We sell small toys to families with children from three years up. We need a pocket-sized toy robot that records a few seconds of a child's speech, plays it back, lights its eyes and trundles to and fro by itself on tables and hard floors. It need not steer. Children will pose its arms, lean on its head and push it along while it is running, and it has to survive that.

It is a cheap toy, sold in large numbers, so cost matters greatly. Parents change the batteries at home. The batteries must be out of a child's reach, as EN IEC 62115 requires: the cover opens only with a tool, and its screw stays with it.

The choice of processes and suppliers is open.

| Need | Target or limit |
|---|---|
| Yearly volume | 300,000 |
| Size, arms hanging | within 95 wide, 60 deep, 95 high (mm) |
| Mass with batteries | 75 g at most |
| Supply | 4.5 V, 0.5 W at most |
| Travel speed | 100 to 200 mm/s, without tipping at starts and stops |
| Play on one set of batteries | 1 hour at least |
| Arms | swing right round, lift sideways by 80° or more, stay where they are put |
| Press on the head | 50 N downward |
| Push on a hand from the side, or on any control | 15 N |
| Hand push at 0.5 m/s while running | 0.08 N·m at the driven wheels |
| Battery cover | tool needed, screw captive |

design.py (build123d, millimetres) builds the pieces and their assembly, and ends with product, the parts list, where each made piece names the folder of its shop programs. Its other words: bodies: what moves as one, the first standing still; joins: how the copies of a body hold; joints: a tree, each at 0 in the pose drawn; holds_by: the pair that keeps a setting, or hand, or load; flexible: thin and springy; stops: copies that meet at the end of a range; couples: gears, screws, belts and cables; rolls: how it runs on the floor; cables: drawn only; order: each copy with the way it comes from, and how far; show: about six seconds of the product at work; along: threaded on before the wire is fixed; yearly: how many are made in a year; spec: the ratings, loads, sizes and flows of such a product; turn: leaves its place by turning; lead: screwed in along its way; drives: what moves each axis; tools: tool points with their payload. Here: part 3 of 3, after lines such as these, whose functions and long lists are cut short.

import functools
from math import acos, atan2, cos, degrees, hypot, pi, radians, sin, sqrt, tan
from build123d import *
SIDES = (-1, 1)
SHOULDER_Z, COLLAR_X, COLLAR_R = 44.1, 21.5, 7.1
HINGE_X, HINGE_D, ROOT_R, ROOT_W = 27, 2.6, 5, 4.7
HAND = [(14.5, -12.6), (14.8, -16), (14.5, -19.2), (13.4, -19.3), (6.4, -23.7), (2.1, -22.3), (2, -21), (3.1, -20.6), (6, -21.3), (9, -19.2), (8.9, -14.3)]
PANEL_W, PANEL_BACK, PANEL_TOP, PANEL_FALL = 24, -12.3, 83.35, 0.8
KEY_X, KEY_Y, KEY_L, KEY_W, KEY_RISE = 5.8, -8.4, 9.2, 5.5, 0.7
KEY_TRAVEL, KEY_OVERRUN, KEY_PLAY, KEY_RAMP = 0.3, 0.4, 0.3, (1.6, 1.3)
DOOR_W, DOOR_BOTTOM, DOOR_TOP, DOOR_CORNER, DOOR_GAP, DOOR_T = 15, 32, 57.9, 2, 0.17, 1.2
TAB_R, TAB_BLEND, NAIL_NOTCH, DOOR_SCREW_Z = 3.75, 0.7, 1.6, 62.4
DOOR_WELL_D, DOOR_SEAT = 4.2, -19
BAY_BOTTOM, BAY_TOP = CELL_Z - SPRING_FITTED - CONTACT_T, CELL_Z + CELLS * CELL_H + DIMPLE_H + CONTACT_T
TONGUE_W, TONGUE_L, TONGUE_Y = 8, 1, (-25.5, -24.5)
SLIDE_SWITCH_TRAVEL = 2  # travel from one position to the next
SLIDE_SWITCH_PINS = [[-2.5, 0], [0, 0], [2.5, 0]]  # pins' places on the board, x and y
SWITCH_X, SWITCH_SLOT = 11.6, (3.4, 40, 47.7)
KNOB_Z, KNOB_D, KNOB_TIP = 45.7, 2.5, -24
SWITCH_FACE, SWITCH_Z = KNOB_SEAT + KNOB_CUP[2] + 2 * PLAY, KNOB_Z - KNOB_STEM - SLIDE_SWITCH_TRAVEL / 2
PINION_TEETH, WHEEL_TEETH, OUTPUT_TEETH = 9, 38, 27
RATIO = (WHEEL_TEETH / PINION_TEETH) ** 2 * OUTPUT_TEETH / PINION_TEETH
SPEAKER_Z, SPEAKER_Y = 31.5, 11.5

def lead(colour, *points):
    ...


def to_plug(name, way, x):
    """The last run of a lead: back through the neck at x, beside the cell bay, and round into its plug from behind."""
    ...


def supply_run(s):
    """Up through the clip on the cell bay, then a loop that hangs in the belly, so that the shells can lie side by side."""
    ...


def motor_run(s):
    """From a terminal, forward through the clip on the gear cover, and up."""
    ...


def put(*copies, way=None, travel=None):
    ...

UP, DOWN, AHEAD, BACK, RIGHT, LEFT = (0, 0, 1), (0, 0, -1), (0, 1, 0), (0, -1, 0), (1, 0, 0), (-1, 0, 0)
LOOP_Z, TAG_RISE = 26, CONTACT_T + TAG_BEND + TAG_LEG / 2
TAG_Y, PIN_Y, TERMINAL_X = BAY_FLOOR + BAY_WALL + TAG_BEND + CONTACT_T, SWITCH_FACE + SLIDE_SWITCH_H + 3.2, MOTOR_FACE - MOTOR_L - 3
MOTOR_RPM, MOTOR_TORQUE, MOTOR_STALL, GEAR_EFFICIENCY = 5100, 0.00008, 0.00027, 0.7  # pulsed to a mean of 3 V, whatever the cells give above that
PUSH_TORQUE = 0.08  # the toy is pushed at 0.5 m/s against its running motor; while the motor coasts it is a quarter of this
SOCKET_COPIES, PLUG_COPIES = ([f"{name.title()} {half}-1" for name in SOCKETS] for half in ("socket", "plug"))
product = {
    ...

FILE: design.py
    "couples": [
        {"follows": "second gear", "drive": "axle", "ratio": -OUTPUT_TEETH / PINION_TEETH, "between": ["Drive gear-1", "Output gear-1"]},
        {"follows": "first gear", "drive": "second gear", "ratio": -WHEEL_TEETH / PINION_TEETH, "between": ["Compound gear-1", "Drive gear-1"]},
        {"follows": "rotor", "drive": "first gear", "ratio": -WHEEL_TEETH / PINION_TEETH, "between": ["Pinion-1", "Compound gear-1"]},
    ],
    # Each run is ramped over 0.2 s to a mean of 3 V at the motor (0.08 g; the tail lifts at 0.2 g), and the motor coasts to rest before it is reversed.
    # One axle and a fixed roller: it runs straight to and fro
    "drives": [{"joint": "axle", "by": ["Motor-1", "Motor shaft-1"], "rated": round(MOTOR_TORQUE * RATIO * GEAR_EFFICIENCY, 4), "peak": round(MOTOR_STALL * RATIO * GEAR_EFFICIENCY, 4), "speed": round(6 * MOTOR_RPM / RATIO), "brake": False}],
    "tools": [{"on": copy, "at": [s * (HINGE_X + HAND[6][0]), 0, SHOULDER_Z + HAND[6][1]], "payload_kg": 0} for s, copy in zip(SIDES, ("Left arm-1", "Right arm-1"))],
    "rolls": {"along": list(AHEAD), "wheels": [["axle", "Wheel-1", "Wheel-2"], ["roller", "Tail roller-1"]], "driven_by": "axle"},
    # VBAT: three LR44 cells give 4.5 V through the slide switch (0.5 A), which stops everything, and the supply plug; Q1 blocks reversed cells.
    # The cells' own 12 ohm limit a short to 0.4 A, so there is no fuse. VBAT is 3.5 V while it runs and speaks, and 3 V if the motor stalls then.
    # VDD: 2.9 V at its lowest, 0.01 A, behind a diode with its own reservoir; it feeds the recorder (2.4 V at least), microphone and eye lamps.
    # Motor: bridge U2 (1.8 A), 0.04 A running and 0.09 A at stall; orange and white leads, motor plug.
    # The recorder measures VBAT through a divider and pulses U2, so that the motor's mean stays at 3 V.
    # Speaker: bridge U3, with no standing current, 0.03 A in speech; two yellow leads, speaker plug.
    # WAKE: an output of the recorder enables both bridges and feeds the microphone; it falls when the toy is left alone, and the key wakes it.
    # Microphone, key switch and eye lamps are soldered to the board. There is no brake or encoder: runs are timed.
    # Leads are soldered to motor, speaker, switch and contacts before these are shut in, and crimped into keyed plugs.
    "cables": [
        lead("red", ((0, TAG_Y, BAY_TOP - TAG_RISE), AHEAD), ((5, -1.5, 53), (1, 0, -0.6)), ((SWITCH_X - 1, -2.5, SWITCH_Z + 3), (0.3, -0.3, -1)), ((SWITCH_X, PIN_Y, SWITCH_Z), BACK)),
        lead("red", ((SWITCH_X, PIN_Y, SWITCH_Z + SLIDE_SWITCH_PINS[0][0]), AHEAD), ((8, -3.4, 38), LEFT), *supply_run(1), *to_plug("supply", -1, 12.5)),
        lead("black", ((0, TAG_Y, BAY_BOTTOM + TAG_RISE), (1, 0.8, 0)), *supply_run(-1), *to_plug("supply", 0, 10)),
        *[lead(colour, *motor_run(s), *to_plug("motor", way, -13 + s * 0.5)) for s, way, colour in ((-1, 0, "orange"), (1, 1, "white"))],
        *[lead("yellow", ((s, SPEAKER_Y - 3.1, SPEAKER_Z + 6.2), (0, -1, 0.4)), ((s - 7, 1, 45), (-0.6, -0.6, 1)), *to_plug("speaker", way, -9.5 + s * 0.6)) for s, way in ((-1, 0), (1, -1))],
    ],
    "order": [
        put("Front shell-1"),
        put("Face-1", way=AHEAD, travel=10),
        put("Speaker basket-1", "Speaker cone-1", "Speaker gasket-1", "Speaker terminals-1", way=BACK, travel=20),
        {"group": "circuit", "steps": [
            put("Board-1"), put("Key switch-1", "Key plunger-1", way=BACK, travel=6), put("Microphone can-1", "Microphone cloth-1", "Microphone back-1", "Microphone pins-1", way=BACK, travel=6),
            put(*SOCKET_COPIES, way=BACK, travel=6), put("Eye lamp-1", "Eye lamp-2", way=AHEAD, travel=6)]},
        put("@circuit", way=BACK, travel=26),
        put("Board screw-1", way=BACK, travel=10),
        {"group": "main axle", "steps": [put("Axle-1"), put("Output gear-1", way=RIGHT, travel=28)]},
        {"group": "second shaft", "steps": [put("Gear pin-2"), put("Drive gear-1", way=RIGHT, travel=12)]},
        {"group": "first shaft", "steps": [put("Gear pin-1"), put("Compound gear-1", way=RIGHT, travel=12)]},
        {"group": "motor", "steps": [put("Motor-1", "Motor shaft-1"), put("Pinion-1", way=RIGHT, travel=5), put("Motor capacitor-1", way=UP, travel=5)]},
        {"group": "train", "steps": [put("@main axle"), put("@second shaft", way=RIGHT, travel=8), put("@first shaft", way=RIGHT, travel=6), put("@motor", way=LEFT, travel=6)]},
        {"group": "drive", "steps": [
            put("Gear case-1"), put("@train", way=UP, travel=14),
            put("Gear cover-1", way=UP, travel=12), put("Case screw-1", "Case screw-2", "Case screw-3", way=UP, travel=12),
            put("Wheel-1", way=LEFT, travel=10), put("Wheel-2", way=RIGHT, travel=10), put("Tail roller-1", way=BACK, travel=10)]},
        put("@drive", way=BACK, travel=30),
        {"group": "left limb", "steps": [put("Shoulder-1"), put("Shoulder ring-1", way=RIGHT, travel=6), put("Left arm-1", way=LEFT, travel=12)]},
        {"group": "right limb", "steps": [put("Shoulder-2"), put("Shoulder ring-2", way=LEFT, travel=6), put("Right arm-1", way=RIGHT, travel=12)]},
        put("@left limb", way=BACK, travel=15),
        put("@right limb", way=BACK, travel=15),
        put("Headband-1", way=BACK, travel=15),
        {"group": "crown", "steps": [put("Crown panel-1"), put("Record key-1", way=DOWN, travel=8)]},
        {"group": "slider", "steps": [put("Slide switch-1", "Slide lever-1"), put("Switch knob-1", way=BACK, travel=6)]},
        {"group": "minus end", "steps": [put("Cell contact-1"), put("Cell spring-1", way=UP, travel=6)]},
        {"group": "back", "steps": [
            put("Rear shell-1"), put("Door insert-1", way=AHEAD, travel=20), put("@slider", way=AHEAD, travel=28), put("@crown", way=AHEAD, travel=15),
            put("@minus end", way=BACK, travel=26), put("Cell contact-2", way=BACK, travel=22)]},
        put(*PLUG_COPIES, way=BACK, travel=8),
        put("@back", way=BACK, travel=42),  # the front shell lies on its face; all in the rear one is fixed or captive
        put(*[f"Shell screw-{k}" for k in (1, 2, 3, 4)], way=BACK, travel=36),
        *[put(f"Cell-{k}", way=BACK, travel=20) for k in (1, 2, 3)],
        {"put": ["Door-1"], "turn": {"at": [0, TONGUE_Y[1], DOOR_BOTTOM], "axis": list(RIGHT), "angle": 4}, "path": [[0, 0, TONGUE_L], [0, -15, 0]]},
        {**put("Door screw-1", way=BACK, travel=12), "lead": 0.4, "at": [0, DOOR_SEAT, DOOR_SCREW_Z]},
    ],
    "show": [
        {"move": {"power slider": SLIDE_SWITCH_TRAVEL}, "seconds": 0.4},
        {"move": {"left arm": 70, "right arm": 70}, "seconds": 0.8},
        {"move": {"left shoulder": 180, "right shoulder": 80}, "seconds": 1},
        {"move": {"record key": KEY_TRAVEL}, "seconds": 0.3},
        {"light": True, "seconds": 0.5},
        {"move": {"record key": 0}, "seconds": 0.2},
        {"move": {"axle": 480}, "seconds": 1.4},
        {"move": {"left shoulder": 260, "right shoulder": 140}, "seconds": 0.5},
        {"move": {"axle": 0}, "seconds": 1.4},
        {"move": {"left shoulder": 360, "right shoulder": 0, "left arm": 0, "right arm": 0}, "seconds": 1},
    ],
    "spec": {"size": [2 * (HINGE_X + HAND[1][0]), 52.5, 85], "grams": 53, "volts": 4.5, "watts": 0.5, "loads": [
        {"joint": "axle", "newton_metres": PUSH_TORQUE},
        {"on": "Headband-1", "newtons": 50, "way": list(DOWN), "at": [0, 0, 85]},
        {"on": "Right arm-1", "newtons": 15, "way": list(LEFT), "at": [HINGE_X + HAND[1][0], 0, SHOULDER_Z + HAND[1][1]]},
        {"on": "Switch knob-1", "newtons": 15, "way": list(DOWN), "at": [SWITCH_X, KNOB_TIP + 1, KNOB_Z]},
        {"on": "Record key-1", "newtons": 15, "way": list(DOWN), "at": [KEY_X, KEY_Y, PANEL_TOP]},
    ]},
}
